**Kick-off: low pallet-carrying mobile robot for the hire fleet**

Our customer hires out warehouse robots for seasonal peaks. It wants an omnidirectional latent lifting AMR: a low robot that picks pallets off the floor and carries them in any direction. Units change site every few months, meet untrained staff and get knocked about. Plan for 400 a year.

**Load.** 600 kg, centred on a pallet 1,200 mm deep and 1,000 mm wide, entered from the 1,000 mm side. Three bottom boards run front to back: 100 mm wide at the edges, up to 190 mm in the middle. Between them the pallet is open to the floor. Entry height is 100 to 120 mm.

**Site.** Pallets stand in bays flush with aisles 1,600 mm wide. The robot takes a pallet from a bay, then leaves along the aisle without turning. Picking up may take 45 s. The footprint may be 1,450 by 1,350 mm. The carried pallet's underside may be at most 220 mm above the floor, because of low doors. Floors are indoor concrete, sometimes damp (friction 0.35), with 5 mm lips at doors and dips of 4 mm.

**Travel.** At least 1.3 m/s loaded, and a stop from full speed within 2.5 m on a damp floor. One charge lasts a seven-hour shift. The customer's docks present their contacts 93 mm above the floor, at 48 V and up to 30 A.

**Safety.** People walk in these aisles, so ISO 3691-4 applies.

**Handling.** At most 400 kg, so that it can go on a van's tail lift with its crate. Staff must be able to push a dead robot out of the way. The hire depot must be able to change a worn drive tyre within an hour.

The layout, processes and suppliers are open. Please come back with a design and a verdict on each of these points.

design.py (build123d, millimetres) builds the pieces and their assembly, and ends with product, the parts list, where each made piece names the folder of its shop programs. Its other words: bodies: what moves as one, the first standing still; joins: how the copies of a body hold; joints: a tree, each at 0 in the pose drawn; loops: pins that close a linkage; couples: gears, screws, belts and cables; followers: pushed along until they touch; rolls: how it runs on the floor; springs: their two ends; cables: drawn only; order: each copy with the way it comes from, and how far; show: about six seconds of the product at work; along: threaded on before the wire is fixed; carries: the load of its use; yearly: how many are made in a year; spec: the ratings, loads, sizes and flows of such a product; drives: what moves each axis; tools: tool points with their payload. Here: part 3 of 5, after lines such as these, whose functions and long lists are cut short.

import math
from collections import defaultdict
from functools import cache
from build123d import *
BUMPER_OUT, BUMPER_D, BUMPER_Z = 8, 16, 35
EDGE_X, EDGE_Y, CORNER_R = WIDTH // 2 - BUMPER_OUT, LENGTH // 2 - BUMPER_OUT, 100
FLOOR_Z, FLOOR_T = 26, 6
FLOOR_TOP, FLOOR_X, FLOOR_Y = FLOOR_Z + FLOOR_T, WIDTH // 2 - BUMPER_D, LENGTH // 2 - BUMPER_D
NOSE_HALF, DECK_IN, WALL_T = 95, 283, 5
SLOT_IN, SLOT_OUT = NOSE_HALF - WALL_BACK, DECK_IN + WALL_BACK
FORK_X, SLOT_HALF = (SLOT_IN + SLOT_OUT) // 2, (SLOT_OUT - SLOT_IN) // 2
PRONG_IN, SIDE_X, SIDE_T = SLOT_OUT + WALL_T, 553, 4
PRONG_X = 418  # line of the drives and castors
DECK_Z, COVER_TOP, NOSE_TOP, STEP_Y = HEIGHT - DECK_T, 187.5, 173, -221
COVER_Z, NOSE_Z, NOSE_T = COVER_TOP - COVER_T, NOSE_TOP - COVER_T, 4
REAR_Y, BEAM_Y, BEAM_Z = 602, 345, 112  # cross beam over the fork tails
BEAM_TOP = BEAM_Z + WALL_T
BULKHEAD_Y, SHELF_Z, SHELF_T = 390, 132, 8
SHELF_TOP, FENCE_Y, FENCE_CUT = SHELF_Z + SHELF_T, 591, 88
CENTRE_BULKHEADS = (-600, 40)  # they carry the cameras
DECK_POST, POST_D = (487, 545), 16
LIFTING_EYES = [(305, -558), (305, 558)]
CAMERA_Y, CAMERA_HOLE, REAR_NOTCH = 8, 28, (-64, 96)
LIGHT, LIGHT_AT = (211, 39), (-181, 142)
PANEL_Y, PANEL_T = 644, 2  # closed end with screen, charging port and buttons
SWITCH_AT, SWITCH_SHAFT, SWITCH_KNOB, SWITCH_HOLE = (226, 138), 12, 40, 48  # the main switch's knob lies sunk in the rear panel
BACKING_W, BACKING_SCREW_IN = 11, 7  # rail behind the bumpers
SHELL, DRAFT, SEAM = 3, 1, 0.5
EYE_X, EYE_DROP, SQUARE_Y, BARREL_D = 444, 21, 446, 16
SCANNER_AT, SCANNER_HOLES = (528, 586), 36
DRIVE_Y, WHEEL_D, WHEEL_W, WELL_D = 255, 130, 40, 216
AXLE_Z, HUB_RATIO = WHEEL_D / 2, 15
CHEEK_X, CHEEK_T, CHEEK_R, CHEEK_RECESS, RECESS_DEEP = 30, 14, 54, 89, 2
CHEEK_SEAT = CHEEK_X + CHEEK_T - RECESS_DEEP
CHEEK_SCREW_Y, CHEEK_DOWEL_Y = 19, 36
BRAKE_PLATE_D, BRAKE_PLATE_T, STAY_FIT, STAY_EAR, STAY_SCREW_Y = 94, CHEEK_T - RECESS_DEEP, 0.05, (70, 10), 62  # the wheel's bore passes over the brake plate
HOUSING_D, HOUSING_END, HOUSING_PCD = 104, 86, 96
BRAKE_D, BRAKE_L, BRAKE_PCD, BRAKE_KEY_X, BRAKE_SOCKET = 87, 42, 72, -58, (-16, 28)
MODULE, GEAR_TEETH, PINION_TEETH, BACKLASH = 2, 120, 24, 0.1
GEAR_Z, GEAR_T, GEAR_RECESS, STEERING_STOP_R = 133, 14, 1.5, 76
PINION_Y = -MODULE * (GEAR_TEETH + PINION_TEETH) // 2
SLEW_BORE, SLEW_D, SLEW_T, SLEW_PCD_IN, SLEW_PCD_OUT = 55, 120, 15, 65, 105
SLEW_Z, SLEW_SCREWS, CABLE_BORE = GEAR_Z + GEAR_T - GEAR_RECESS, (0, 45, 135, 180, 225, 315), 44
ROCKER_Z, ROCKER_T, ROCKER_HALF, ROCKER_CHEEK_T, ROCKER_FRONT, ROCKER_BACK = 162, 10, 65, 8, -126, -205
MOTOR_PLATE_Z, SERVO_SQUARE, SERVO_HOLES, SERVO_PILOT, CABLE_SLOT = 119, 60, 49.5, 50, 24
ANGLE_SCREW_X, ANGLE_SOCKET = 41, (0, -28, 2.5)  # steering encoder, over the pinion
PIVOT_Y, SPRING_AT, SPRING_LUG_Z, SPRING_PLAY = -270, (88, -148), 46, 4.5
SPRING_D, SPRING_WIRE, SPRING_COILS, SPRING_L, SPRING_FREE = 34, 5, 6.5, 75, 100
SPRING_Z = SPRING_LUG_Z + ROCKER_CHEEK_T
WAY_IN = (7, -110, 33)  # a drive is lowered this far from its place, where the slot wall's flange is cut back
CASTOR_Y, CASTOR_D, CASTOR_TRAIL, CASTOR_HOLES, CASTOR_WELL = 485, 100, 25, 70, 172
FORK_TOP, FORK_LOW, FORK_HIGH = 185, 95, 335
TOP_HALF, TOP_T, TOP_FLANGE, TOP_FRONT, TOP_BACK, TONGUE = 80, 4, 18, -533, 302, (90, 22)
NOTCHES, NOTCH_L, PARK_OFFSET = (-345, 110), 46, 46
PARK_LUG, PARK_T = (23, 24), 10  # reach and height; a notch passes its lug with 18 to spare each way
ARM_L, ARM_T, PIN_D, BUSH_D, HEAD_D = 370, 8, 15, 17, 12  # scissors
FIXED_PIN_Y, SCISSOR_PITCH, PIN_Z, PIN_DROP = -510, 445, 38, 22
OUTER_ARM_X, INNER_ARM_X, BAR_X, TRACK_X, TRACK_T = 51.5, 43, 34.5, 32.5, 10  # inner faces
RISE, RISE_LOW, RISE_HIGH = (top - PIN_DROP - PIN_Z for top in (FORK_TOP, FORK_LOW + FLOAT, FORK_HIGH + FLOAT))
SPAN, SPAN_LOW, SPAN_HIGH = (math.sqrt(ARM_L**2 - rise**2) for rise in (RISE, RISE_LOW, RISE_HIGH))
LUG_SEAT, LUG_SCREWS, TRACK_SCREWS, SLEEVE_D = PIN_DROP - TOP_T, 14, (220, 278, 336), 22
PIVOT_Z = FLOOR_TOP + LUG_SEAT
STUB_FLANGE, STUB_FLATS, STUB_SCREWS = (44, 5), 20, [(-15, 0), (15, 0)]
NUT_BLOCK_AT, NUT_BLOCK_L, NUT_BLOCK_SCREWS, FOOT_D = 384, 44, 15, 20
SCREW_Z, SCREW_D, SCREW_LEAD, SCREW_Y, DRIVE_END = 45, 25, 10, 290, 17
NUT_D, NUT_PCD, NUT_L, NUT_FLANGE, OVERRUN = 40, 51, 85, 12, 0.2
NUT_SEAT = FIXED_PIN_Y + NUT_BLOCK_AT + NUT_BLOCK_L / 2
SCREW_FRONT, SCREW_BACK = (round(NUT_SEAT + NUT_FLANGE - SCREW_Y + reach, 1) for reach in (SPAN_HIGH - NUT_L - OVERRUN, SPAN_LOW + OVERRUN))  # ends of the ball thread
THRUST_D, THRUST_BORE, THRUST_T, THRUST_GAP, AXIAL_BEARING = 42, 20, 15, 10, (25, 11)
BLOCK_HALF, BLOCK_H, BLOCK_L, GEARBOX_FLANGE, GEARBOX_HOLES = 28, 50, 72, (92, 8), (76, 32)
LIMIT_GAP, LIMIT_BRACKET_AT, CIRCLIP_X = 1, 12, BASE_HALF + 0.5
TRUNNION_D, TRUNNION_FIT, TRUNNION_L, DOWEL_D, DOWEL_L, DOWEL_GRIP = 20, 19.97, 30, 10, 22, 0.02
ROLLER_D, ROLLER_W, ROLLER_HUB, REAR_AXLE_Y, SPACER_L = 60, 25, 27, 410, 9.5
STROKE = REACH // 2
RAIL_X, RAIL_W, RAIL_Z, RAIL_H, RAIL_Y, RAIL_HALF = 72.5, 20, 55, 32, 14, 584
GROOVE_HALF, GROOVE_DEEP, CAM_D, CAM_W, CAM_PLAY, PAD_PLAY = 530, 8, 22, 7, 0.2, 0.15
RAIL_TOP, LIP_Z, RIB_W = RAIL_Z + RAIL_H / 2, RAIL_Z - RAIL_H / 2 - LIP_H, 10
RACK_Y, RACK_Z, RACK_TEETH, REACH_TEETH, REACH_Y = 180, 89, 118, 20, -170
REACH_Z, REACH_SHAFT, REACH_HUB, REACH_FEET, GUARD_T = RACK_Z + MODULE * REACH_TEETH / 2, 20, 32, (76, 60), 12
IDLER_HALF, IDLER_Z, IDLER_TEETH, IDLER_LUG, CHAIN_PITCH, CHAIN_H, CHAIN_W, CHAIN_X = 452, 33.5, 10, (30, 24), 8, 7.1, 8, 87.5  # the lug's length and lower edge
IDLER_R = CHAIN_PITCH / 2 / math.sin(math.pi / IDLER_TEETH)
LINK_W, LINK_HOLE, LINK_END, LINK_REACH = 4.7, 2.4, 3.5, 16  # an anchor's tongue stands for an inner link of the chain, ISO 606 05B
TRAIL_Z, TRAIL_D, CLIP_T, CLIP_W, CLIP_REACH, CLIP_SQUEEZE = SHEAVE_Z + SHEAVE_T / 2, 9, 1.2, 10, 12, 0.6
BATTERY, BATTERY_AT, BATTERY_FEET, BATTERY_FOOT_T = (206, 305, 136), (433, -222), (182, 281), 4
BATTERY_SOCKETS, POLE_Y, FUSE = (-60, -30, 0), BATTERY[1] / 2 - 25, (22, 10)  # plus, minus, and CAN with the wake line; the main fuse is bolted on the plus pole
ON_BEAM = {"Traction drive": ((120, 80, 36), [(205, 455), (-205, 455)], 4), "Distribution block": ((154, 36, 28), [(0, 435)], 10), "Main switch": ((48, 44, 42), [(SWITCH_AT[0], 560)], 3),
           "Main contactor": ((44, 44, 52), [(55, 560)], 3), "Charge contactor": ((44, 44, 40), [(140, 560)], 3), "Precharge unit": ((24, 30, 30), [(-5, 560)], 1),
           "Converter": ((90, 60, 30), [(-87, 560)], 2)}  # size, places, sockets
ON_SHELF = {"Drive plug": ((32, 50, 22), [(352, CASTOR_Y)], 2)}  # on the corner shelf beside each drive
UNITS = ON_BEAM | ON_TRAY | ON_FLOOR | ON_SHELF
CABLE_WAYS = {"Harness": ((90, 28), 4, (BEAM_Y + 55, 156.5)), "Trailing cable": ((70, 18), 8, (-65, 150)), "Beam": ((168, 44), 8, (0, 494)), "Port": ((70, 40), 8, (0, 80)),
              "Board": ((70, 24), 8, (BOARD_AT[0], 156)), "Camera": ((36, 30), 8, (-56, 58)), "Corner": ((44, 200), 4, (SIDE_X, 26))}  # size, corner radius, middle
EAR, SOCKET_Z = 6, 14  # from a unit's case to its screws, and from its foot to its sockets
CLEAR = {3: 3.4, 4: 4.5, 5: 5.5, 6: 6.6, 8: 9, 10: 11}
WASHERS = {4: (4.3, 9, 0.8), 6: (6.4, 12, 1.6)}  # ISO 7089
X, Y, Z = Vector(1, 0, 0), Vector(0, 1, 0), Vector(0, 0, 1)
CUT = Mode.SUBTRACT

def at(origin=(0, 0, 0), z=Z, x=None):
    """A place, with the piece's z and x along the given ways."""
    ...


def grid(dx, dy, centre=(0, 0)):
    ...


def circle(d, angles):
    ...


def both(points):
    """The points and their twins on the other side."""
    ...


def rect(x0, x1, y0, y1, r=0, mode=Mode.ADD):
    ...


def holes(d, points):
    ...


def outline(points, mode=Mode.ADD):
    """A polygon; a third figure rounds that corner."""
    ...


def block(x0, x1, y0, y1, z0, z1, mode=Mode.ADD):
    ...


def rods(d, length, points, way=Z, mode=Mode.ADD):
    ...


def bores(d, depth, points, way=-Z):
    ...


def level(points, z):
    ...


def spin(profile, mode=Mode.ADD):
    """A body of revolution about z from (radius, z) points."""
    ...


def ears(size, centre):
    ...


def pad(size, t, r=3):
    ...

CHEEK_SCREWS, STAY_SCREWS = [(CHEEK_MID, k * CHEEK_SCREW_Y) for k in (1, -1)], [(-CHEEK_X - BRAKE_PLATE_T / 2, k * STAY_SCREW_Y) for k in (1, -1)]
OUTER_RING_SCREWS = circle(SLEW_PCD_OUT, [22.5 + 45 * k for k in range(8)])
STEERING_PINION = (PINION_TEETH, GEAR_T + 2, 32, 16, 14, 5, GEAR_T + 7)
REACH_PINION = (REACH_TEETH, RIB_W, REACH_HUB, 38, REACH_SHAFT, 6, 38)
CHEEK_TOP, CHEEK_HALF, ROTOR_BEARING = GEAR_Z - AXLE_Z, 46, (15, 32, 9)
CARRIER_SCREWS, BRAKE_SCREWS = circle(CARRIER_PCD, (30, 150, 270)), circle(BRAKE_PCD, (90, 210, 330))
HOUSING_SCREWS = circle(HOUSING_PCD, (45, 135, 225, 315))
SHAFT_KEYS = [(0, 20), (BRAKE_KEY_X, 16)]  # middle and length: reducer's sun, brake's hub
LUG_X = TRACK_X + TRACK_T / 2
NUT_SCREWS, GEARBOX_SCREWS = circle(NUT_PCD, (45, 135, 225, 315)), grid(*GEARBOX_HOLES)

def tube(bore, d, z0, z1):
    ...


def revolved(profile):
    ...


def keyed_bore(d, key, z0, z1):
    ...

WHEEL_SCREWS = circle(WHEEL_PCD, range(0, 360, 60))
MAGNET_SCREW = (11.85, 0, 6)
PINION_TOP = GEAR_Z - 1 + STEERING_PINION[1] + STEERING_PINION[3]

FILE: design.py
def servo(origin, way, length):
    """A 60 mm servo motor with its drive and encoder at the back."""
    plane = Plane(origin, x_dir=X, z_dir=way)
    for start, end, size, r in ((0, 10, SERVO_SQUARE, 6), (10, length - 34, SERVO_SQUARE - 2, 14), (length - 34, length, SERVO_SQUARE, 6)):
        with BuildSketch(plane.offset(start)) as section:
            RectangleRounded(size, size, r)
        extrude(section.sketch, amount=end - start)


def make_steering_motor_case():
    """The output points up from z = 0."""
    with BuildPart() as case:
        block(-31, 31, -31, 31, -66, 0)
        fillet(edges().filter_by(Axis.Z), 5)
        rods(49.96, 3, [(0, 0, 0)])
        servo((0, -31, -30), -Y, 108)
        rods(14, 12, [(0, -122, 0)])  # socket
        spin([(0, -30), (13.05, -30), (13.05, -19.95), (9.05, -19.95), (9.05, 3), (0, 3)], CUT)
        bores(5, 12, level(grid(SERVO_HOLES, SERVO_HOLES), 0))
    return case.part


def make_steering_motor_shaft():
    seat, bore = GEAR_Z - 1 - MOTOR_PLATE_Z, STEERING_PINION[4] - 0.02
    with BuildPart() as shaft:
        spin([(0, -29.95), (13, -29.95), (13, -20), (9, -20), (9, seat), (bore / 2, seat), (bore / 2, seat + 25), (bore / 2 - 0.5, seat + 25.5), (0, seat + 25.5)])
        block(0, bore / 2 + 2, -2.48, 2.48, seat + 2, seat + 23)
    return shaft.part


def make_reach_motor_case():
    """The through shaft lies along x at the origin."""
    foot = FLOOR_TOP - REACH_Z
    with BuildPart() as case:
        block(-50, 50, -40, 40, foot, 40)
        fillet(edges().filter_by(Axis.X).group_by(Axis.Z)[-1], 16)
        servo((0, -40, -10), -Y, 150)
        block(-8, 8, -181, -165, 20, 36)  # angled socket
        bores(24.1, 100, [(50, 0, 0)], -X)
        bores(32.1, 40.1, [(20.05, 0, 0)], -X)
        bores(6, 14, level(grid(*REACH_FEET), foot), Z)
    return case.part


def make_reach_motor_shaft():
    seat, r = FORK_X - RAIL_X - RAIL_W + RIB_W - REACH_PINION[1] - REACH_PINION[3], REACH_SHAFT / 2 - 0.01
    with BuildPart() as shaft:
        half = [(16, 20), (12, 20), (12, seat), (r, seat), (r, 85.5), (r - 0.5, 86), (0, 86)]
        spin([(x, -z) for x, z in half[::-1]] + half)
        for s in (1, -1):
            block(0, r + 2.4, -2.98, 2.98, s * (seat + 2), s * 84)
    return shaft.part


LIFT_MOTOR_L, TERMINAL_HALF = 186, 20


def make_lift_motor_case():
    """The flange lies on z = 0 and the motor toward +z; y points down."""
    with BuildPart() as case:
        add(pad((GEARBOX_FLANGE[0], BLOCK_H), GEARBOX_FLANGE[1]))
        rods(SERVO_SQUARE, 66, [(0, 0, 0)])
        rods(THRUST_D - 0.04, 3, [(0, 0, 0)], -Z)
        servo((0, 0, 66), Z, LIFT_MOTOR_L - 66)
        block(-TERMINAL_HALF, TERMINAL_HALF, -52, -SERVO_SQUARE / 2 + 2, 24, 80)  # terminal box, with glands for the trailing cable and the sensors' leads
        spin([(0, -3), (14.05, -3), (14.05, 19.95), (17.05, 19.95), (17.05, 34.05), (0, 34.05)], CUT)
        bores(CLEAR[5], GEARBOX_FLANGE[1], level(GEARBOX_SCREWS, 0), Z)
    return case.part


def make_lift_motor_output():
    with BuildPart() as output:
        spin([(0, -3), (14, -3), (14, 20), (17, 20), (17, 34), (0, 34)])
        keyed_bore(DRIVE_END + 0.02, 5, -3, 30)
    return output.part


LOCK_NUT_Z, LOCK_NUT_T = 2 * THRUST_T + THRUST_GAP, 11
LIFT_KEY = (BLOCK_L + 14, 25)  # middle and length


def make_ball_screw():
    """z counts from SCREW_Y. A lock nut on the front end is the lift's upper hard stop."""
    r, j, d = SCREW_D / 2, THRUST_BORE / 2, DRIVE_END / 2
    nose, end, tail = SCREW_FRONT - LOCK_NUT_T - 2, LOCK_NUT_Z + LOCK_NUT_T + 2, BLOCK_L + 29
    with BuildPart() as screw:
        spin([(0, nose), (j - 0.6, nose), (j, nose + 0.6), (j, SCREW_FRONT), (r, SCREW_FRONT), (r, SCREW_BACK), (j, SCREW_BACK), (j, end), (d, end), (d, tail - 0.5), (d - 0.5, tail), (0, tail)])
        with BuildSketch(Plane((d - 3, 0, LIFT_KEY[0]), x_dir=Z, z_dir=X)):
            SlotOverall(LIFT_KEY[1], 5)
        extrude(amount=5, mode=CUT)
    return screw.part


def make_ball_nut():
    """DIN 69051; the flange seats on z = 0."""
    with BuildPart() as nut:
        rods(62, NUT_FLANGE, [(0, 0, 0)], -Z)
        block(-31, 31, -24, 24, -NUT_FLANGE, 0, Mode.INTERSECT)
        rods(NUT_D - 0.03, NUT_L - NUT_FLANGE, [(0, 0, 0)])
        bores(SCREW_D + 0.4, NUT_L, [(0, 0, -NUT_FLANGE)], Z)
        bores(CLEAR[6], NUT_FLANGE, level(NUT_SCREWS, 0))
    return nut.part


def make_taper_ring(inner):
    """The outer ring's back lies on z = 0."""
    r, big = THRUST_BORE / 2, THRUST_D / 2
    return revolved([(r, 0.5), (16.45, 0.5), (18.95, 12), (18.95, 13), (14, THRUST_T), (r, THRUST_T)] if inner else [(16.4, 0), (big, 0), (big, 12), (19, 12)])


def make_axial_washer(turning):
    """The housing washer's back lies on z = 0; the rollers ride with the shaft washer."""
    bore, high = AXIAL_BEARING
    return tube(bore, THRUST_D - 0.4, 3.02, high) if turning else tube(bore + 1, THRUST_D, 0, 3)


def make_floor_roller():
    r, w, hub = ROLLER_D / 2, ROLLER_W / 2, ROLLER_HUB / 2
    half = [(r, w - 1.5), (r - 1.5, w), (10, w), (10, hub), (PIN_D / 2 + 0.02, hub)]
    return revolved([(x, -z) for x, z in half[::-1]] + half)


def make_cam_roller(neck, m, stud):
    """Seats on z = 0; a thrust pad in its face guides the rail sideways."""
    top = neck + CAM_W
    return revolved([(0, -stud), (m / 2, -stud), (m / 2, 0), (7, 0), (7, neck), (CAM_D / 2, neck), (CAM_D / 2, top), (5, top), (5, neck + GROOVE_DEEP - PAD_PLAY), (0, neck + GROOVE_DEEP - PAD_PLAY)])


def make_idler_stud():
    return revolved([(0, RIB_W - RAIL_W), (4, RIB_W - RAIL_W), (4, 0), (7, 0), (7, 1.5), (4.5, 1.5), (4.5, 7.5), (6, 7.5), (6, 9), (0, 9)])


def make_idler():
    with BuildPart() as idler:
        with BuildSketch(Plane.XY.offset(3.6)):
            Circle(IDLER_R + 2.75)
            holes(5.2, circle(2 * IDLER_R, range(0, 360, 360 // IDLER_TEETH)) + circle(2 * IDLER_R + 4.4, range(0, 360, 360 // IDLER_TEETH)))
        extrude(amount=2.8)
        rods(14, 5.9, [(0, 0, 1.55)])
        bores(9.06, 10, [(0, 0, 10)])
    return idler.part


def make_chain():  # each from a frame anchor round an idler to the carriage's anchor
    """Side plates as one band, with room between them for the teeth and the anchors' tongues."""
    with BuildPart() as chain:
        for inner, outer, width, mode in ((-CHAIN_H, CHAIN_H, CHAIN_W, Mode.ADD), (-CHAIN_H, 5.6, 3, CUT)):
            with BuildSketch():
                SlotCenterToCenter(2 * IDLER_HALF, 2 * IDLER_R + outer)
                SlotCenterToCenter(2 * IDLER_HALF, 2 * IDLER_R + inner, mode=CUT)
            extrude(amount=width / 2, both=True, mode=mode)
        Box(2 * (IDLER_HALF - 20), 2 * LINK_REACH + 0.1, LINK_W + 0.1, mode=CUT)
    return chain.part


PLUS_POLE = (BATTERY_SOCKETS[0], POLE_Y, BATTERY[2])


def make_battery():
    with BuildPart() as battery:
        add(pad(BATTERY[:2], BATTERY[2] - 10, 8))
        with Locations(*level(grid(*BATTERY_FEET), BATTERY_FOOT_T)):  # recessed corners leave four feet
            Box(BATTERY[0] - BATTERY_FEET[0], BATTERY[1] - BATTERY_FEET[1], BATTERY[2], align=(Align.CENTER, Align.CENTER, Align.MIN), mode=CUT)
        bores(CLEAR[6], BATTERY_FOOT_T, level(grid(*BATTERY_FEET), 0), Z)
        for y in (-70, 70):  # two recessed handles
            block(-55, 55, y - 32, y + 32, BATTERY[2] - 46, BATTERY[2], CUT)
            rods(12, 110, [(-55, y, BATTERY[2] - 17)], X)
        rods(18, 10, [(x, POLE_Y, BATTERY[2] - 10) for x in BATTERY_SOCKETS])
        bores(8, 9, [PLUS_POLE])
    return battery.part


def make_main_fuse():  # the cable's lug is drawn as part of it
    with BuildPart() as fuse:
        add(pad((FUSE[0], FUSE[0]), FUSE[1]))
        bores(CLEAR[8], FUSE[1], [(0, 0, 0)], Z)
    return fuse.part


def make_cased(name, fins=0, socket_sides=(1,)):
    """A unit in a case with two ears, and sockets in its +y side."""
    size, _, sockets = UNITS[name]
    length, width, high = size
    with BuildPart() as unit:
        add(pad((length + 4 * EAR, 20), 3))
        add(pad((length, width), high))
        for k in range(fins):
            x = (k + 1) * length / (fins + 1) - length / 2
            block(x - 2.5, x + 2.5, -width / 2, width / 2, high - 8, high, CUT)
        with Locations(*[(0, k * width / 2, SOCKET_Z) for k in socket_sides]):
            with GridLocations(length / sockets, 0, sockets, 1):
                Box(13, 8, 12)
        bores(CLEAR[4], 3, level(ears(size, (0, 0)), 3))
    return unit.part


SWITCH_Y = ON_BEAM["Main switch"][1][0][1]


def make_main_switch():
    with BuildPart() as switch:
        add(make_cased("Main switch"))
        bores(SWITCH_SHAFT + 0.1, 30, [(0, 0, SWITCH_AT[1] - BEAM_TOP)], -Y)
    return switch.part


def make_switch_knob():
    """z counts from the switch's middle; the grip has an eye for a padlock."""
    base, end = REAR_Y + WALL_T + 8 - SWITCH_Y, PANEL_Y - PANEL_T - SWITCH_Y
    with BuildPart() as knob:
        rods(SWITCH_SHAFT, base, [(0, 0, 0)])
        rods(SWITCH_KNOB, 8, [(0, 0, base)])
        add(Pos(0, 0, base) * pad((SWITCH_KNOB - 2, 10), end - base, 4))
        bores(7, 10, [(10, 5, end - 8)], -Y)
    return knob.part


SCANNER_SCREWS = grid(SCANNER_HOLES, SCANNER_HOLES)


def make_scanner(base, head):
    with BuildPart() as scanner:
        add(pad((48, 48), base, 10))
        spin([(0, base), (24, base), (22, base + head - 3), (20, base + head), (0, base + head)])
        bores(4, 10, level(SCANNER_SCREWS, 0), Z)
    return scanner.part


def make_code_camera():
    """Seats on z = 0 and looks along +y."""
    with BuildPart() as camera:
        block(-22, 22, -16, 18, 0, 2 * (CENTRE_BULKHEADS[1] - CAMERA_Y) - 10)
        rods(24, 22, [(0, 18, CENTRE_BULKHEADS[1] - CAMERA_Y)], Y)
        bores(4, 13, both([(12, 0, 0)]), Z)
    return camera.part

def make_pallet_camera():
    with BuildPart() as camera:
        add(pad((124, 32), 36, 10))
        rods(14, 4, [(x, 0, 36) for x in (-40, 0, 40)])
        bores(4, 13, both([(45, 0, 0)]), Z)
    return camera.part


def make_panel_unit(size, deep, port=False):
    """Its flange seats behind the panel at z = 0, and its face fills the cut-out."""
    with BuildPart() as unit:
        block(-size[0] / 2 - 2 * EAR, size[0] / 2 + 2 * EAR, -size[1] / 2 - 3, size[1] / 2 + 3, -8, 0)
        add(Pos(0, 0, -deep) * pad(size, deep + PANEL_T, 2))
        if port:
            block(-34, 34, -14, 14, -18, PANEL_T, CUT)
            for x in (-16, 16):
                block(x - 8, x + 8, -5, 5, -18, -4)
            rods(4, 8, [(0, y, -18) for y in (-7, 7)])  # the pilot contacts close last, and open first
        bores(4, 8, level(ears(size, (0, 0)), 0))
    return unit.part


def make_barrel(face, rise, deep=24):
    """A sensor or button on an M16 barrel; it seats on z = 0."""
    with BuildPart() as unit:
        add(pad(face, rise, 2)) if isinstance(face, tuple) else rods(face, rise, [(0, 0, 0)])
        rods(BARREL_D, 10, [(0, 0, 0)], -Z)
        rods(BARREL_D - 2, deep, [(0, 0, 0)], -Z)
    return unit.part


def make_stop_head():
    return revolved([(0, 4), (6.5, 4), (6.5, 8), (14, 8), (14, 16), (12, 18.5), (7, 19.5), (0, 20)])


def make_light_strip():
    with BuildPart() as strip:
        add(pad(LIGHT, 2, 2))
        block(6 - LIGHT[0] / 2, LIGHT[0] / 2 - 6, 6 - LIGHT[1] / 2, LIGHT[1] / 2 - 6, -9, 0)
        block(7 - LIGHT[0] / 2, LIGHT[0] / 2 - 7, 7 - LIGHT[1] / 2, LIGHT[1] / 2 - 7, 0, 2, CUT)
    return strip.part


def along_edge(points, profile, chamber=False):
    """A profile that follows the floor plate's edge anticlockwise; it is drawn outward from that edge, and up from the bumper's middle."""
    with BuildPart() as swept:
        with BuildLine() as path:
            FilletPolyline(*level(points, BUMPER_Z), radius=CORNER_R - BUMPER_OUT)
        way = (Vector(points[1]) - Vector(points[0])).normalized()
        with BuildSketch(Plane((*points[0], BUMPER_Z), x_dir=way.cross(Z), z_dir=-way)):
            outline(profile)
            if chamber:
                holes(BUMPER_D - 6, [(BUMPER_D / 2, 0)])
        sweep(path=path.wire())
    return swept.part


BUMPER_FOOT = [(0, 3.7), (-1.5, 3.7), (-1.5, 5), (-3.3, 5), (-3.3, 0), (-1.5, 0), (-1.5, 1.3), (0, 1.3)]  # the rubber's T, which sits in its rail


def bumper(points):
    """A pressure-sensitive D profile with round end caps; its rail and the plate's edge back its whole height."""
    r, cap = BUMPER_D / 2, BUMPER_D - 1
    with BuildPart() as edge:
        add(along_edge(points, [(0, -r), (BUMPER_D, -r, r - 1), (BUMPER_D, r, r - 1), (0, r), *BUMPER_FOOT], chamber=True))
        for end, inner, hand in ((points[0], points[1], 1), (points[-1], points[-2], -1)):
            inward = (Vector(inner) - Vector(end)).normalized()
            plane = Plane((*end, BUMPER_Z), x_dir=inward.cross(Z) * hand, z_dir=Z * hand)
            rods(BUMPER_D - 4, cap + 2, [plane.from_local_coords((r, 0, 0))], inward)
            with BuildSketch(plane):
                rect(1, BUMPER_D + 1, -1, cap)
                holes(2 * cap + 0.1, [(1, cap)])
            extrude(amount=BUMPER_D, both=True, mode=CUT)
    return edge.part


def bumper_rail(points, screw_places):
    low, high = FLOOR_TOP - BUMPER_Z, BUMPER_D / 2
    with BuildPart() as rail:
        add(along_edge(points, [(-BACKING_W, high), (0, high), *BUMPER_FOOT, (0, low), (-BACKING_W, low)]))
        bores(4, high - low, level(screw_places, FLOOR_TOP), Z)
    return rail.part


# ================================================================ where each copy goes, and in which order
PLACES, BODIES = defaultdict(list), defaultdict(list)
JOINS, JOINTS, LOOPS, COUPLES, SPRINGS, DRIVES, CABLES, WHEELS, FOLLOWERS = ([] for _ in range(9))
HALF_TURN, SIDES = Rot(0, 0, 180), {1: "right", -1: "left"}
STANDARDS = {"Cap screw": "ISO4762", "Button screw": "ISO7380", "Countersunk screw": "ISO10642", "Set screw": "ISO4026", "Tapping screw": "TAPPING"}


def put(piece, places, body="frame"):
    """Notes where copies of a piece go, and gives their names."""
    first = len(PLACES[piece])
    PLACES[piece] += places if isinstance(places, list) else [places]
    copies = [f"{piece}-{n + 1}" for n in range(first, len(PLACES[piece]))]
    BODIES[body] += copies
    return copies


def placed(piece, part):
    return [place * part for place in PLACES[piece]]


def xyz(v):
    return [round(c, 4) + 0 for c in Vector(v)]


def point(place, p=(0, 0, 0)):
    return (place * Pos(p)).position


def way(place, v=Z):
    return point(place, v) - place.position


def step(copies, *moves):
    """Copies that come in by straight moves, which are given from their place outward."""
    if len(moves) == 1:
        return {"put": copies, "from": xyz(moves[0].normalized()), "travel": round(moves[0].length, 1)}
    return {"put": copies, "path": [xyz(move) for move in moves]} if moves else {"put": copies}


def group(name, steps, *moves):
    return [{"group": name, "steps": steps}, step(["@" + name], *moves)]


def join(copies, others, how):
    JOINS.extend([a, b, how] for a in copies for b in others)


def fit(piece, place, travel, body="frame", **joins):
    """A step that brings copies in along their own z axis, and joins them."""
    copies = put(piece, place, body)
    for how, others in joins.items():
        join(copies, others, how)
    return step(copies, way(PLACES[piece][-1]) * travel)


def screws(piece, points, out=Z, body="frame", base=Location()):  # every screw in metal goes in with medium thread lock
    return fit(piece, [base * at(p, out) for p in points], int(piece.split("x")[-1]) + 1, body)


def washered(piece, points, out=Z, base=Location()):
    m = int(piece.split("M")[-1].split("x")[0])
    return [fit(f"Washer M{m}", [base * at(p, out) for p in points], 5), screws(piece, [Vector(p) + out * WASHERS[m][2] for p in points], out, base=base)]


def joint(name, kind, on, where, axis, **more):
    JOINTS.append({"name": name, "type": kind, "on": on, "moves": name, "at": xyz(where), "axis": xyz(axis), **more})
    return name


def upright(y, x=0, z=0):
    """Place of a plate drawn in x and z, whose back lies at y."""
    return at((x, y, z), -Y, X)


def weld_frame():
    floor = put("Floor plate", Pos(0, 0, FLOOR_Z))
    steps, wall = [step(floor)], {}

    def weld(piece, place, move, *others, tabs=None):
        copy = put(piece, place)
        join(copy, sum(others, []), "weld")
        steps.append(step(copy, tabs * FLOOR_T, move) if tabs else step(copy, move))
        return copy

    for s, side in SIDES.items():
        wall["centre", s] = weld(f"Centre wall {side}", at((s * SLOT_IN, 0, 0), X), Z * 170, floor)
        wall["slot", s] = weld(f"Slot wall {side}", at((s * SLOT_OUT, 0, 0), X), Z * 170, floor)
        weld("Pinion guard", at((s * SLOT_IN, REACH_Y, REACH_Z), s * X, s * Y), s * X * 20, wall["centre", s])
        for x, y in LIFTING_EYES:
            weld("Lifting eye nut", at((s * x, y, DECK_Z - WALL_T), -Z), -Z * 20, wall["slot", s])
    centre, slot = wall["centre", 1] + wall["centre", -1], wall["slot", 1] + wall["slot", -1]
    beam = weld("Cross beam", Pos(0, 0, BEAM_Z), Y * 320, centre, slot)
    rear = weld("Rear wall", upright(REAR_Y + WALL_T), Z * 170, floor, centre, slot)
    middle = {name: sizes[2] for name, sizes in CABLE_WAYS.items()}
    ways = [("Beam", Pos(*middle["Beam"], BEAM_TOP), beam), ("Port", upright(REAR_Y + WALL_T, *middle["Port"]) * Rot(180, 0, 0), rear), ("Board", upright(REAR_Y, *middle["Board"]), rear)]
    for y in CENTRE_BULKHEADS:
        ways.append(("Camera", upright(y, *middle["Camera"]), weld("Centre bulkhead", upright(y + WALL_T), Z * 170, floor, centre)))
    weld("Nose plate", upright(NOSE_T - EDGE_Y), -Y * 20, floor, centre)
    slant = Vector(SIDE_X - FENCE_CUT / 2, FENCE_Y - FENCE_CUT / 2, (DECK_Z + SHELF_TOP) / 2)
    for s, side in SIDES.items():
        turn = Rot(0, 0, 90 - 90 * s)
        bulkheads = [weld("Bulkhead", turn * upright(y), s * X * 280, floor, wall["slot", s], tabs=Z) for y in (BULKHEAD_Y, WALL_T - BULKHEAD_Y)]
        ways += [("Corner", place * Pos(*middle["Corner"], WALL_T), host) for place, host in zip(PLACES["Bulkhead"][-2:], bulkheads)]
        ways += [(name, at((s * PRONG_IN, *middle[name]), s * X), wall["slot", s]) for name in ("Harness", "Trailing cable")]
        wall["side", s] = weld(f"Side wall {side}", at((s * (SIDE_X - SIDE_T), 0, 0), X), s * X * 50, floor, *bulkheads, tabs=Z)
        for k, bulkhead in zip((1, -1), bulkheads):
            over = lambda z: turn * (Location() if k > 0 else Pos(0, 0, 2 * z) * Rot(180, 0, 0))
            shelf = weld("Corner shelf", over(SHELF_Z + SHELF_T / 2) * Pos(0, 0, SHELF_Z), s * k * Y * 260, wall["slot", s], bulkhead, tabs=s * X)
            weld("Deck post", turn * Pos(DECK_POST[0], k * DECK_POST[1], SHELF_TOP), Z * 60, shelf)
            weld("Corner fence", over(slant.Z) * at(slant, -X - Y, X - Y), s * k * Y * 220, shelf, wall["slot", s])
        for k, host in ((s, wall["slot", s]), (-s, wall["centre", s])):
            for y in NOTCHES:
                weld("Parking lug", at((s * FORK_X + k * SLOT_HALF, y - PARK_OFFSET - k * PARK_T / 2, FORK_TOP - TOP_FLANGE), k * Y, -k * X), Z * 40, host)
    return steps + [fit(f"{name} grommet", place, 10, glue=host) for name, place, host in ways], wall


def fit_castor(x, y):
    here, name = Pos(x, y, 0), f"{'rear' if y > 0 else 'front'} {SIDES[x // abs(x)]} castor"
    swivel = joint(name + " swivel", "hinge", "frame", (x, y, SHELF_Z), Z)
    wheel = joint(name + " wheel", "hinge", swivel, (x, y + CASTOR_TRAIL, CASTOR_D / 2), X)
    wheels = put("Castor wheels", here * at((0, CASTOR_TRAIL, CASTOR_D / 2), X), wheel)
    WHEELS.append([wheel, *wheels])
    return [step(put("Castor plate", here) + put("Castor fork", here, swivel) + wheels, -Z * 140), screws("Button screw M8x16", level(grid(CASTOR_HOLES, CASTOR_HOLES), SHELF_TOP), base=here)]


def bushed(name, piece, place, seats, body):
    """A group of a piece and the bushes that are pressed into it."""
    host = put(piece, place, body)
    return host, {"group": name, "steps": [step(host), fit("Bush", [place * Pos(seat) for seat in seats], 12, body, press=host)]}


def clipped_pin(place, body):
    pin = put("Fixed pin", place, body)
    return pin, [step(pin, way(place) * 145)] + [fit("Circlip", place * at((0, 0, k * CIRCLIP_X), k * Z), 6, body, snap=pin) for k in (1, -1)]


def build_wheel_unit(here, side, steering):
    """Hub reducer, traction motor, brake and encoder on a cheek under the steering gear; the wheel and its stay go on last, and come off first."""
    axle, x = here * at((0, 0, AXLE_Z), X), way(here, X)
    wheel = joint(f"{side} wheel", "hinge", steering, axle.position, X)
    rotor = joint(f"{side} traction rotor", "hinge", steering, axle.position, X)
    carrier, ring_gear, sun = put("Hub reducer flange", [axle, axle * Rot(0, 180, 0)], steering), put("Hub reducer ring", axle, wheel), put("Hub reducer sun", axle, rotor)
    tyre, steps = put("Drive tyre", axle, wheel), [step(carrier + ring_gear + sun)]
    faces = {k: here * at((k * CHEEK_X, 0, AXLE_Z), k * X, k * Y) for k in (1, -1)}
    for piece, face in (("Brake plate", faces[-1]), ("Wheel cheek", faces[1])):
        steps += [fit(piece, face, 10, steering), screws("Countersunk screw M6x20", level(CARRIER_SCREWS, BRAKE_PLATE_T), Z, steering, face)]
    steps.append(fit("Cheek dowel", faces[1] * at((CHEEK_DOWEL_Y, CHEEK_TOP - 12, CHEEK_T / 2), Y), 25, steering, press=steps[-2]["put"]))

    def bearing(k):
        seat = faces[k] * Pos(0, 0, CHEEK_T - RECESS_DEEP - ROTOR_BEARING[2])
        return put("Rotor bearing inner ring", seat, rotor) + put("Rotor bearing outer ring", seat, steering)

    def key(piece, middle):
        return fit(piece, axle * at((4, 0, middle), X, Z), 8, rotor)

    shaft = put("Rotor shaft", axle, rotor)
    magnets = fit("Traction rotor", axle, 40, rotor, glue=shaft)
    steps += group(f"{side} rotor", [step(shaft), magnets, step(bearing(1), -x * 145), key("Sun key", SHAFT_KEYS[0][0])], x * 150)
    steps += [step(bearing(-1), -x * 70), fit("Circlip", axle * at((0, 0, -CHEEK_SEAT - 0.05), -Z), 60, rotor, snap=shaft), key("Brake key", BRAKE_KEY_X)]
    brake = faces[-1] * Pos(0, 0, CHEEK_T - RECESS_DEEP)
    steps += [step(put("Wheel brake", brake, steering) + put("Wheel brake disc", axle * at((0, 0, -CHEEK_SEAT), -Z), rotor), -x * 60),
              screws("Cap screw M4x50", level(BRAKE_SCREWS, BRAKE_L), Z, steering, brake), fit("Wheel encoder magnet", brake * Pos(0, 0, BRAKE_L), 15, rotor),
              screws("Set screw M4x6", [(9.99, 0, BRAKE_L + MAGNET_SCREW[2])], X, rotor, brake),
              fit("Wheel encoder", brake * Pos(0, 0, BRAKE_L), 15, steering), screws("Cap screw M3x8", both([(23, 0, BRAKE_L + 3)]), Z, steering, brake)]
    housing = put("Motor housing", axle, steering)
    stator = fit("Traction stator", axle, -45, steering, glue=housing)
    steps += group(f"{side} stator", [step(housing), stator, fit("Housing plug", axle, 10, steering, snap=housing)], x * 45) + [screws("Cap screw M4x50", level(HOUSING_SCREWS, HOUSING_END), Z, steering, axle)]
    gear_step, slew = fit("Steering gear", here * Pos(0, 0, GEAR_Z), 15, steering), here * Pos(0, 0, SLEW_Z)
    steps += [gear_step, screws("Countersunk screw M6x20", level(CHEEK_SCREWS, SLEW_Z - 1), Z, steering, here),
              screws("Cap screw M8x12", [(0, STEERING_STOP_R, GEAR_Z + GEAR_T)], Z, steering, here),
              step(put("Slewing bearing outer ring", slew, steering) + put("Slewing bearing inner ring", slew, f"{side} suspension"), Z * 30),
              screws("Cap screw M5x20", level(OUTER_RING_SCREWS, SLEW_T - 5.4), Z, steering, slew), fit("Bearing spigot", slew * Pos(0, 0, SLEW_T), 10, f"{side} suspension"),
              step(put("Drive wheel hub", axle, wheel) + tyre, -x * 150), screws("Cap screw M5x45", level(WHEEL_SCREWS, -WHEEL_W / 2), -Z, wheel, axle),
              fit("Wheel stay", faces[-1], 100, steering), screws("Cap screw M6x20", level(STAY_SCREWS, GEAR_Z - STAY_EAR[1]), -Z, steering, here)]
    COUPLES.append({"follows": rotor, "drive": wheel, "ratio": -HUB_RATIO, "between": sun + ring_gear, "unit": True})
    DRIVES.append({"joint": wheel, "by": stator["put"] + magnets["put"], "rated": 33, "peak": 95, "speed": 1320, "brake": True})
    WHEELS.append([wheel, *tyre])
    return steps, gear_step["put"]


def fit_drive(s):
    side, here = SIDES[s], Rot(0, 0, 90 - 90 * s) * Pos(PRONG_X, DRIVE_Y, 0)
    x, y, inside = way(here, X), way(here, Y), ROCKER_HALF - ROCKER_CHEEK_T
    pivot = here * at((0, PIVOT_Y, PIVOT_Z), X)
    rocker = joint(f"{side} suspension", "hinge", "frame", pivot.position, x, range=[-2, 2])
    steering = joint(f"{side} steering", "hinge", rocker, point(here, (0, 0, SLEW_Z)), Z, range=[-110, 110])
    output = joint(f"{side} steering pinion", "hinge", rocker, point(here, (0, PINION_Y, GEAR_Z)), Z)
    top = put("Rocker top", here * Pos(0, 0, ROCKER_Z), rocker)
    steps, cheeks = [step(top)], []
    for k in (1, -1):
        steps.append(fit("Rocker cheek", here * at((k * (inside + ROCKER_CHEEK_T / 2) - ROCKER_CHEEK_T / 2, 0, 0), X), 20 * k, rocker, weld=top))
        cheeks += steps[-1]["put"]
        steps.append(fit("Spring lug", here * at((k * SPRING_AT[0], SPRING_AT[1], SPRING_LUG_Z), Z, k * X), -30, rocker, weld=cheeks[-1:]))
    motor = here * Pos(0, PINION_Y, MOTOR_PLATE_Z)
    steps.append(fit("Steering motor plate", motor, -100, rocker, weld=cheeks))
    meshed = Rot(0, 0, 180 / PINION_TEETH)
    servo_parts = put("Steering servo", motor, rocker) + put("Steering servo shaft", motor * meshed, output)
    seat = here * Pos(0, PINION_Y, GEAR_Z - 1) * meshed
    pinion_step = fit("Steering pinion", seat, 50, output)
    steps += [step(servo_parts, -Z * 130), screws("Countersunk screw M5x16", level(grid(SERVO_HOLES, SERVO_HOLES), ROCKER_CHEEK_T), Z, rocker, motor), pinion_step,
              screws("Set screw M5x8", [(0, STEERING_PINION[4] / 2 + 8, STEERING_PINION[6])], Y, output, seat)]
    unit, gear_wheel = build_wheel_unit(here, side, steering)
    steps += group(f"{side} wheel unit", unit, -Z * 3, y * 220) + [screws("Countersunk screw M5x20", level(circle(SLEW_PCD_IN, SLEW_SCREWS), ROCKER_Z + ROCKER_T), Z, rocker, here)]
    encoder = here * Pos(0, PINION_Y, ROCKER_Z + ROCKER_T)
    steps += [fit("Steering encoder magnet", here * Pos(0, PINION_Y, PINION_TOP) * meshed, 20, output, glue=pinion_step["put"]), fit("Steering encoder", encoder, 15, rocker),
              screws("Button screw M4x8", both([(ANGLE_SCREW_X, 0, 3)]), Z, rocker, encoder)]
    feet = []
    for k in (1, -1):
        middle = k * (inside - SEAM - TRACK_T / 2)
        _, lug = bushed(f"{side} pivot lug {k + 2}", "Pivot lug", here * at((middle - TRACK_T / 2, PIVOT_Y, PIVOT_Z), X, -Y), [(0, 0, 1)], "frame")
        steps += [lug, step(["@" + lug["group"]], -Z * 50)]
        foot = here * Pos(k * SPRING_AT[0], SPRING_AT[1], 0)
        spring = fit("Suspension spring", foot * Pos(0, 0, SPRING_Z), 110)
        steps += [fit("Spring post", foot * Pos(0, 0, FLOOR_TOP), -125), spring, fit("Spring cap", foot * Pos(0, 0, SPRING_Z + SPRING_L), 100), fit("Spring nut", foot * Pos(0, 0, SPRING_Z + SPRING_L + 5), 20)]
        SPRINGS.append({"copy": spring["put"][0], "from": [rocker, xyz(point(foot, (0, 0, SPRING_Z)))], "to": ["frame", xyz(point(foot, (0, 0, SPRING_Z + SPRING_L)))]})
        feet += [(middle, PIVOT_Y + j * LUG_SCREWS, FLOOR_Z) for j in (1, -1)]
    steps += clipped_pin(pivot, rocker)[1]
    COUPLES.append({"follows": output, "drive": steering, "ratio": -GEAR_TEETH / PINION_TEETH, "between": pinion_step["put"] + gear_wheel})
    DRIVES.append({"joint": steering, "by": servo_parts, "rated": 55, "peak": 160, "speed": 90})
    return [*group(f"{side} drive", steps, Z * WAY_IN[2], x * WAY_IN[0] + y * WAY_IN[1], Z * 170), screws("Cap screw M5x16", feet, -Z, base=here), screws("Cap screw M6x16", both([(*SPRING_AT, FLOOR_Z)]), -Z, base=here),
            *fit_cased(ON_SHELF, Rot(0, 0, 90 - 90 * s) * Pos(0, 0, SHELF_TOP))]


def build_scissors(fork, side, base, top):
    """Ball screw drive, push bars and the two scissors of one fork."""
    # The lift has its whole range with the fork run out, or with its notches over the lugs; elsewhere the controller keeps the top from passing the lugs' height
    slider = joint(f"{side} lift", "slide", base, point(fork, (0, FIXED_PIN_Y + SPAN, PIN_Z)), -Y, range=[round(SPAN - SPAN_LOW, 2), round(SPAN - SPAN_HIGH, 2)], after={"reach": STROKE})
    axis = fork * at((0, SCREW_Y, SCREW_Z), Y, X)
    screw = joint(f"{side} ball screw", "hinge", base, axis.position, Y)
    nut, flange_seat = fork * at((0, NUT_SEAT + SPAN, SCREW_Z), -Y, X), axis * Pos(0, 0, 1 + BLOCK_L)
    spindle, ball_nut = put("Ball screw", axis, screw), put("Ball nut", nut, slider)
    screw_set = [step(spindle + ball_nut), fit("Nut block", nut, 210, slider), screws("Cap screw M6x20", level(NUT_SCREWS, -NUT_FLANGE), -Z, slider, nut),
                 fit("Screw lock nut", axis * at((0, 0, SCREW_FRONT), -Z), 15, screw), fit("Thrust collar", axis, 120, screw)]
    axial, taper = axis * at((0, 0, THRUST_T), -Z), axis * Pos(0, 0, THRUST_T + THRUST_GAP)
    gearmotor = put("Lift servo", flange_seat, base) + put("Lift servo output", flange_seat, screw)
    steps = [step(put("Bearing block", axis, base)), step(put("Axial bearing shaft washer", axial, screw) + put("Axial bearing housing washer", axial, base), -Y * 20),
             *group(f"{side} screw and nut", screw_set, -Y * 105), step(put("Thrust bearing inner ring", taper, screw) + put("Thrust bearing outer ring", taper, base), Y * 80),
             fit("Screw lock nut", axis * Pos(0, 0, LOCK_NUT_Z), 65, screw), fit("Lift key", axis * at((DRIVE_END / 2 - 3, 0, LIFT_KEY[0]), X, Z), 8, screw), step(gearmotor, Y * 35),
             screws("Cap screw M5x20", level(GEARBOX_SCREWS, GEARBOX_FLANGE[1]), Z, base, flange_seat)]
    COUPLES.append({"follows": screw, "drive": slider, "ratio": 360 / SCREW_LEAD, "between": spindle + ball_nut, "unit": True})
    # The servo's torque limit holds the peak near half the static rating of the screw and of the axial bearing
    DRIVES.append({"joint": slider, "by": gearmotor, "rated": 28800, "peak": 40000, "speed": 11.1, "brake": True})

    def stub_pin(place, body, host):
        return [fit("Stub pin", place, -20, body, press=host), screws("Countersunk screw M5x12", level(STUB_SCREWS, -STUB_FLANGE[1]), -Z, body, place)]

    def beside(k, x, y, z, along=Y):
        """A place on side k whose z points outward."""
        return fork * at((k * x, y, z), k * X, along)

    foot, bars = FIXED_PIN_Y + SPAN, []
    for k in (-1, 1):
        place = beside(k, BAR_X, foot, PIN_Z)
        bars += put("Push bar", place, slider)
        steps += group(f"{side} push bar {k + 2}", [step(bars[-1:]), *stub_pin(place * Pos(SCISSOR_PITCH, 0, 0), slider, bars[-1:])], k * X * 20)
        steps += [fit("Nut block dowel", place * Pos(NUT_BLOCK_AT, 0, ARM_T - DOWEL_L), DOWEL_L + 2, slider, press=bars[-1:]),
                  screws("Countersunk screw M6x16", [(NUT_BLOCK_AT + j * NUT_BLOCK_SCREWS, 0, ARM_T) for j in (1, -1)], Z, slider, place)]
        if k < 0:
            steps.append(foot_pin := fit("Foot pin", beside(1, 0, foot, PIN_Z), 20, slider))
    join(foot_pin["put"], bars, "press")
    for n, end in enumerate(("front", "rear")):
        y, head, rise = FIXED_PIN_Y + n * SCISSOR_PITCH, PIN_Z + RISE, Vector(0, SPAN, RISE)
        outer = joint(f"{side} {end} outer arms", "hinge", base, point(fork, (0, y, PIN_Z)), X)
        inner = joint(f"{side} {end} inner arms", "hinge", outer, point(fork, (0, y + SPAN / 2, PIN_Z + RISE / 2)), X)
        LOOPS.append({"between": [inner, slider], "at": xyz(point(fork, (0, y + SPAN, PIN_Z))), "axis": xyz(X)})
        if n == 0:
            joint(top, "hinge", inner, point(fork, (0, y, head)), X)
            LOOPS.append({"between": [top, outer], "type": "slot", "at": xyz(point(fork, (0, y + SPAN, head))), "axis": xyz(X), "along": xyz(Y)})
        else:
            LOOPS.append({"between": [top, inner], "at": xyz(point(fork, (0, y, head))), "axis": xyz(X)})
        for body, x, along, pin_y in ((inner, INNER_ARM_X, Vector(0, -SPAN, RISE), y), (outer, OUTER_ARM_X, rise, y + SPAN)):
            for k in (-1, 1):
                place = beside(k, x, y + SPAN / 2, PIN_Z + RISE / 2, along)
                arm, made = bushed(f"{body} {k + 2}", "Scissor arm", place, [(-ARM_L / 2, 0, 0)] + [(0, 0, 0)] * (body is outer), body)
                if body is inner:
                    made["steps"] += stub_pin(place, body, arm)
                steps += [made, step(["@" + made["group"]], k * X * 20)]
                if k > 0:
                    join(head_pin["put"], arm, "press")
                    continue
                head_pin = fit("Inner pin" if body is inner else "Outer pin", beside(1, 0, pin_y, head), 20, body, press=arm)
                steps.append(head_pin)
                for j in (-1, 1):
                    hung = beside(1, j * LUG_X - TRACK_T / 2, y, head)
                    if body is inner:
                        lug, made = bushed(f"{side} {end} lug {j + 2}", "Pivot lug", hung, [(0, 0, 1)], top)
                        steps += [made, step(["@" + made["group"]], X * 110)]
                    else:
                        pair = [step(put("Track roller", beside(j, TRACK_X, pin_y, head), outer), X * 120), fit("Scissor track", hung, 120, top)]
                        steps += pair[::-j]
    return steps


LIMITS = [(k, FIXED_PIN_Y + span + k * (FOOT_D / 2 + LIMIT_GAP)) for k, span in ((1, SPAN_LOW), (-1, SPAN_HIGH))]  # side of the foot pin, and face of the sensor that sees it at that end


def clipped_cable(place, body="frame", screw="Button screw M4x8"):
    return [fit("Cable clip", place, 15, body), fit("Washer M4", place * Pos(CLIP_REACH, 0, 2 * CLIP_T), 5, body), screws(screw, [(CLIP_REACH, 0, 2 * CLIP_T + WASHERS[4][2])], Z, body, place)]
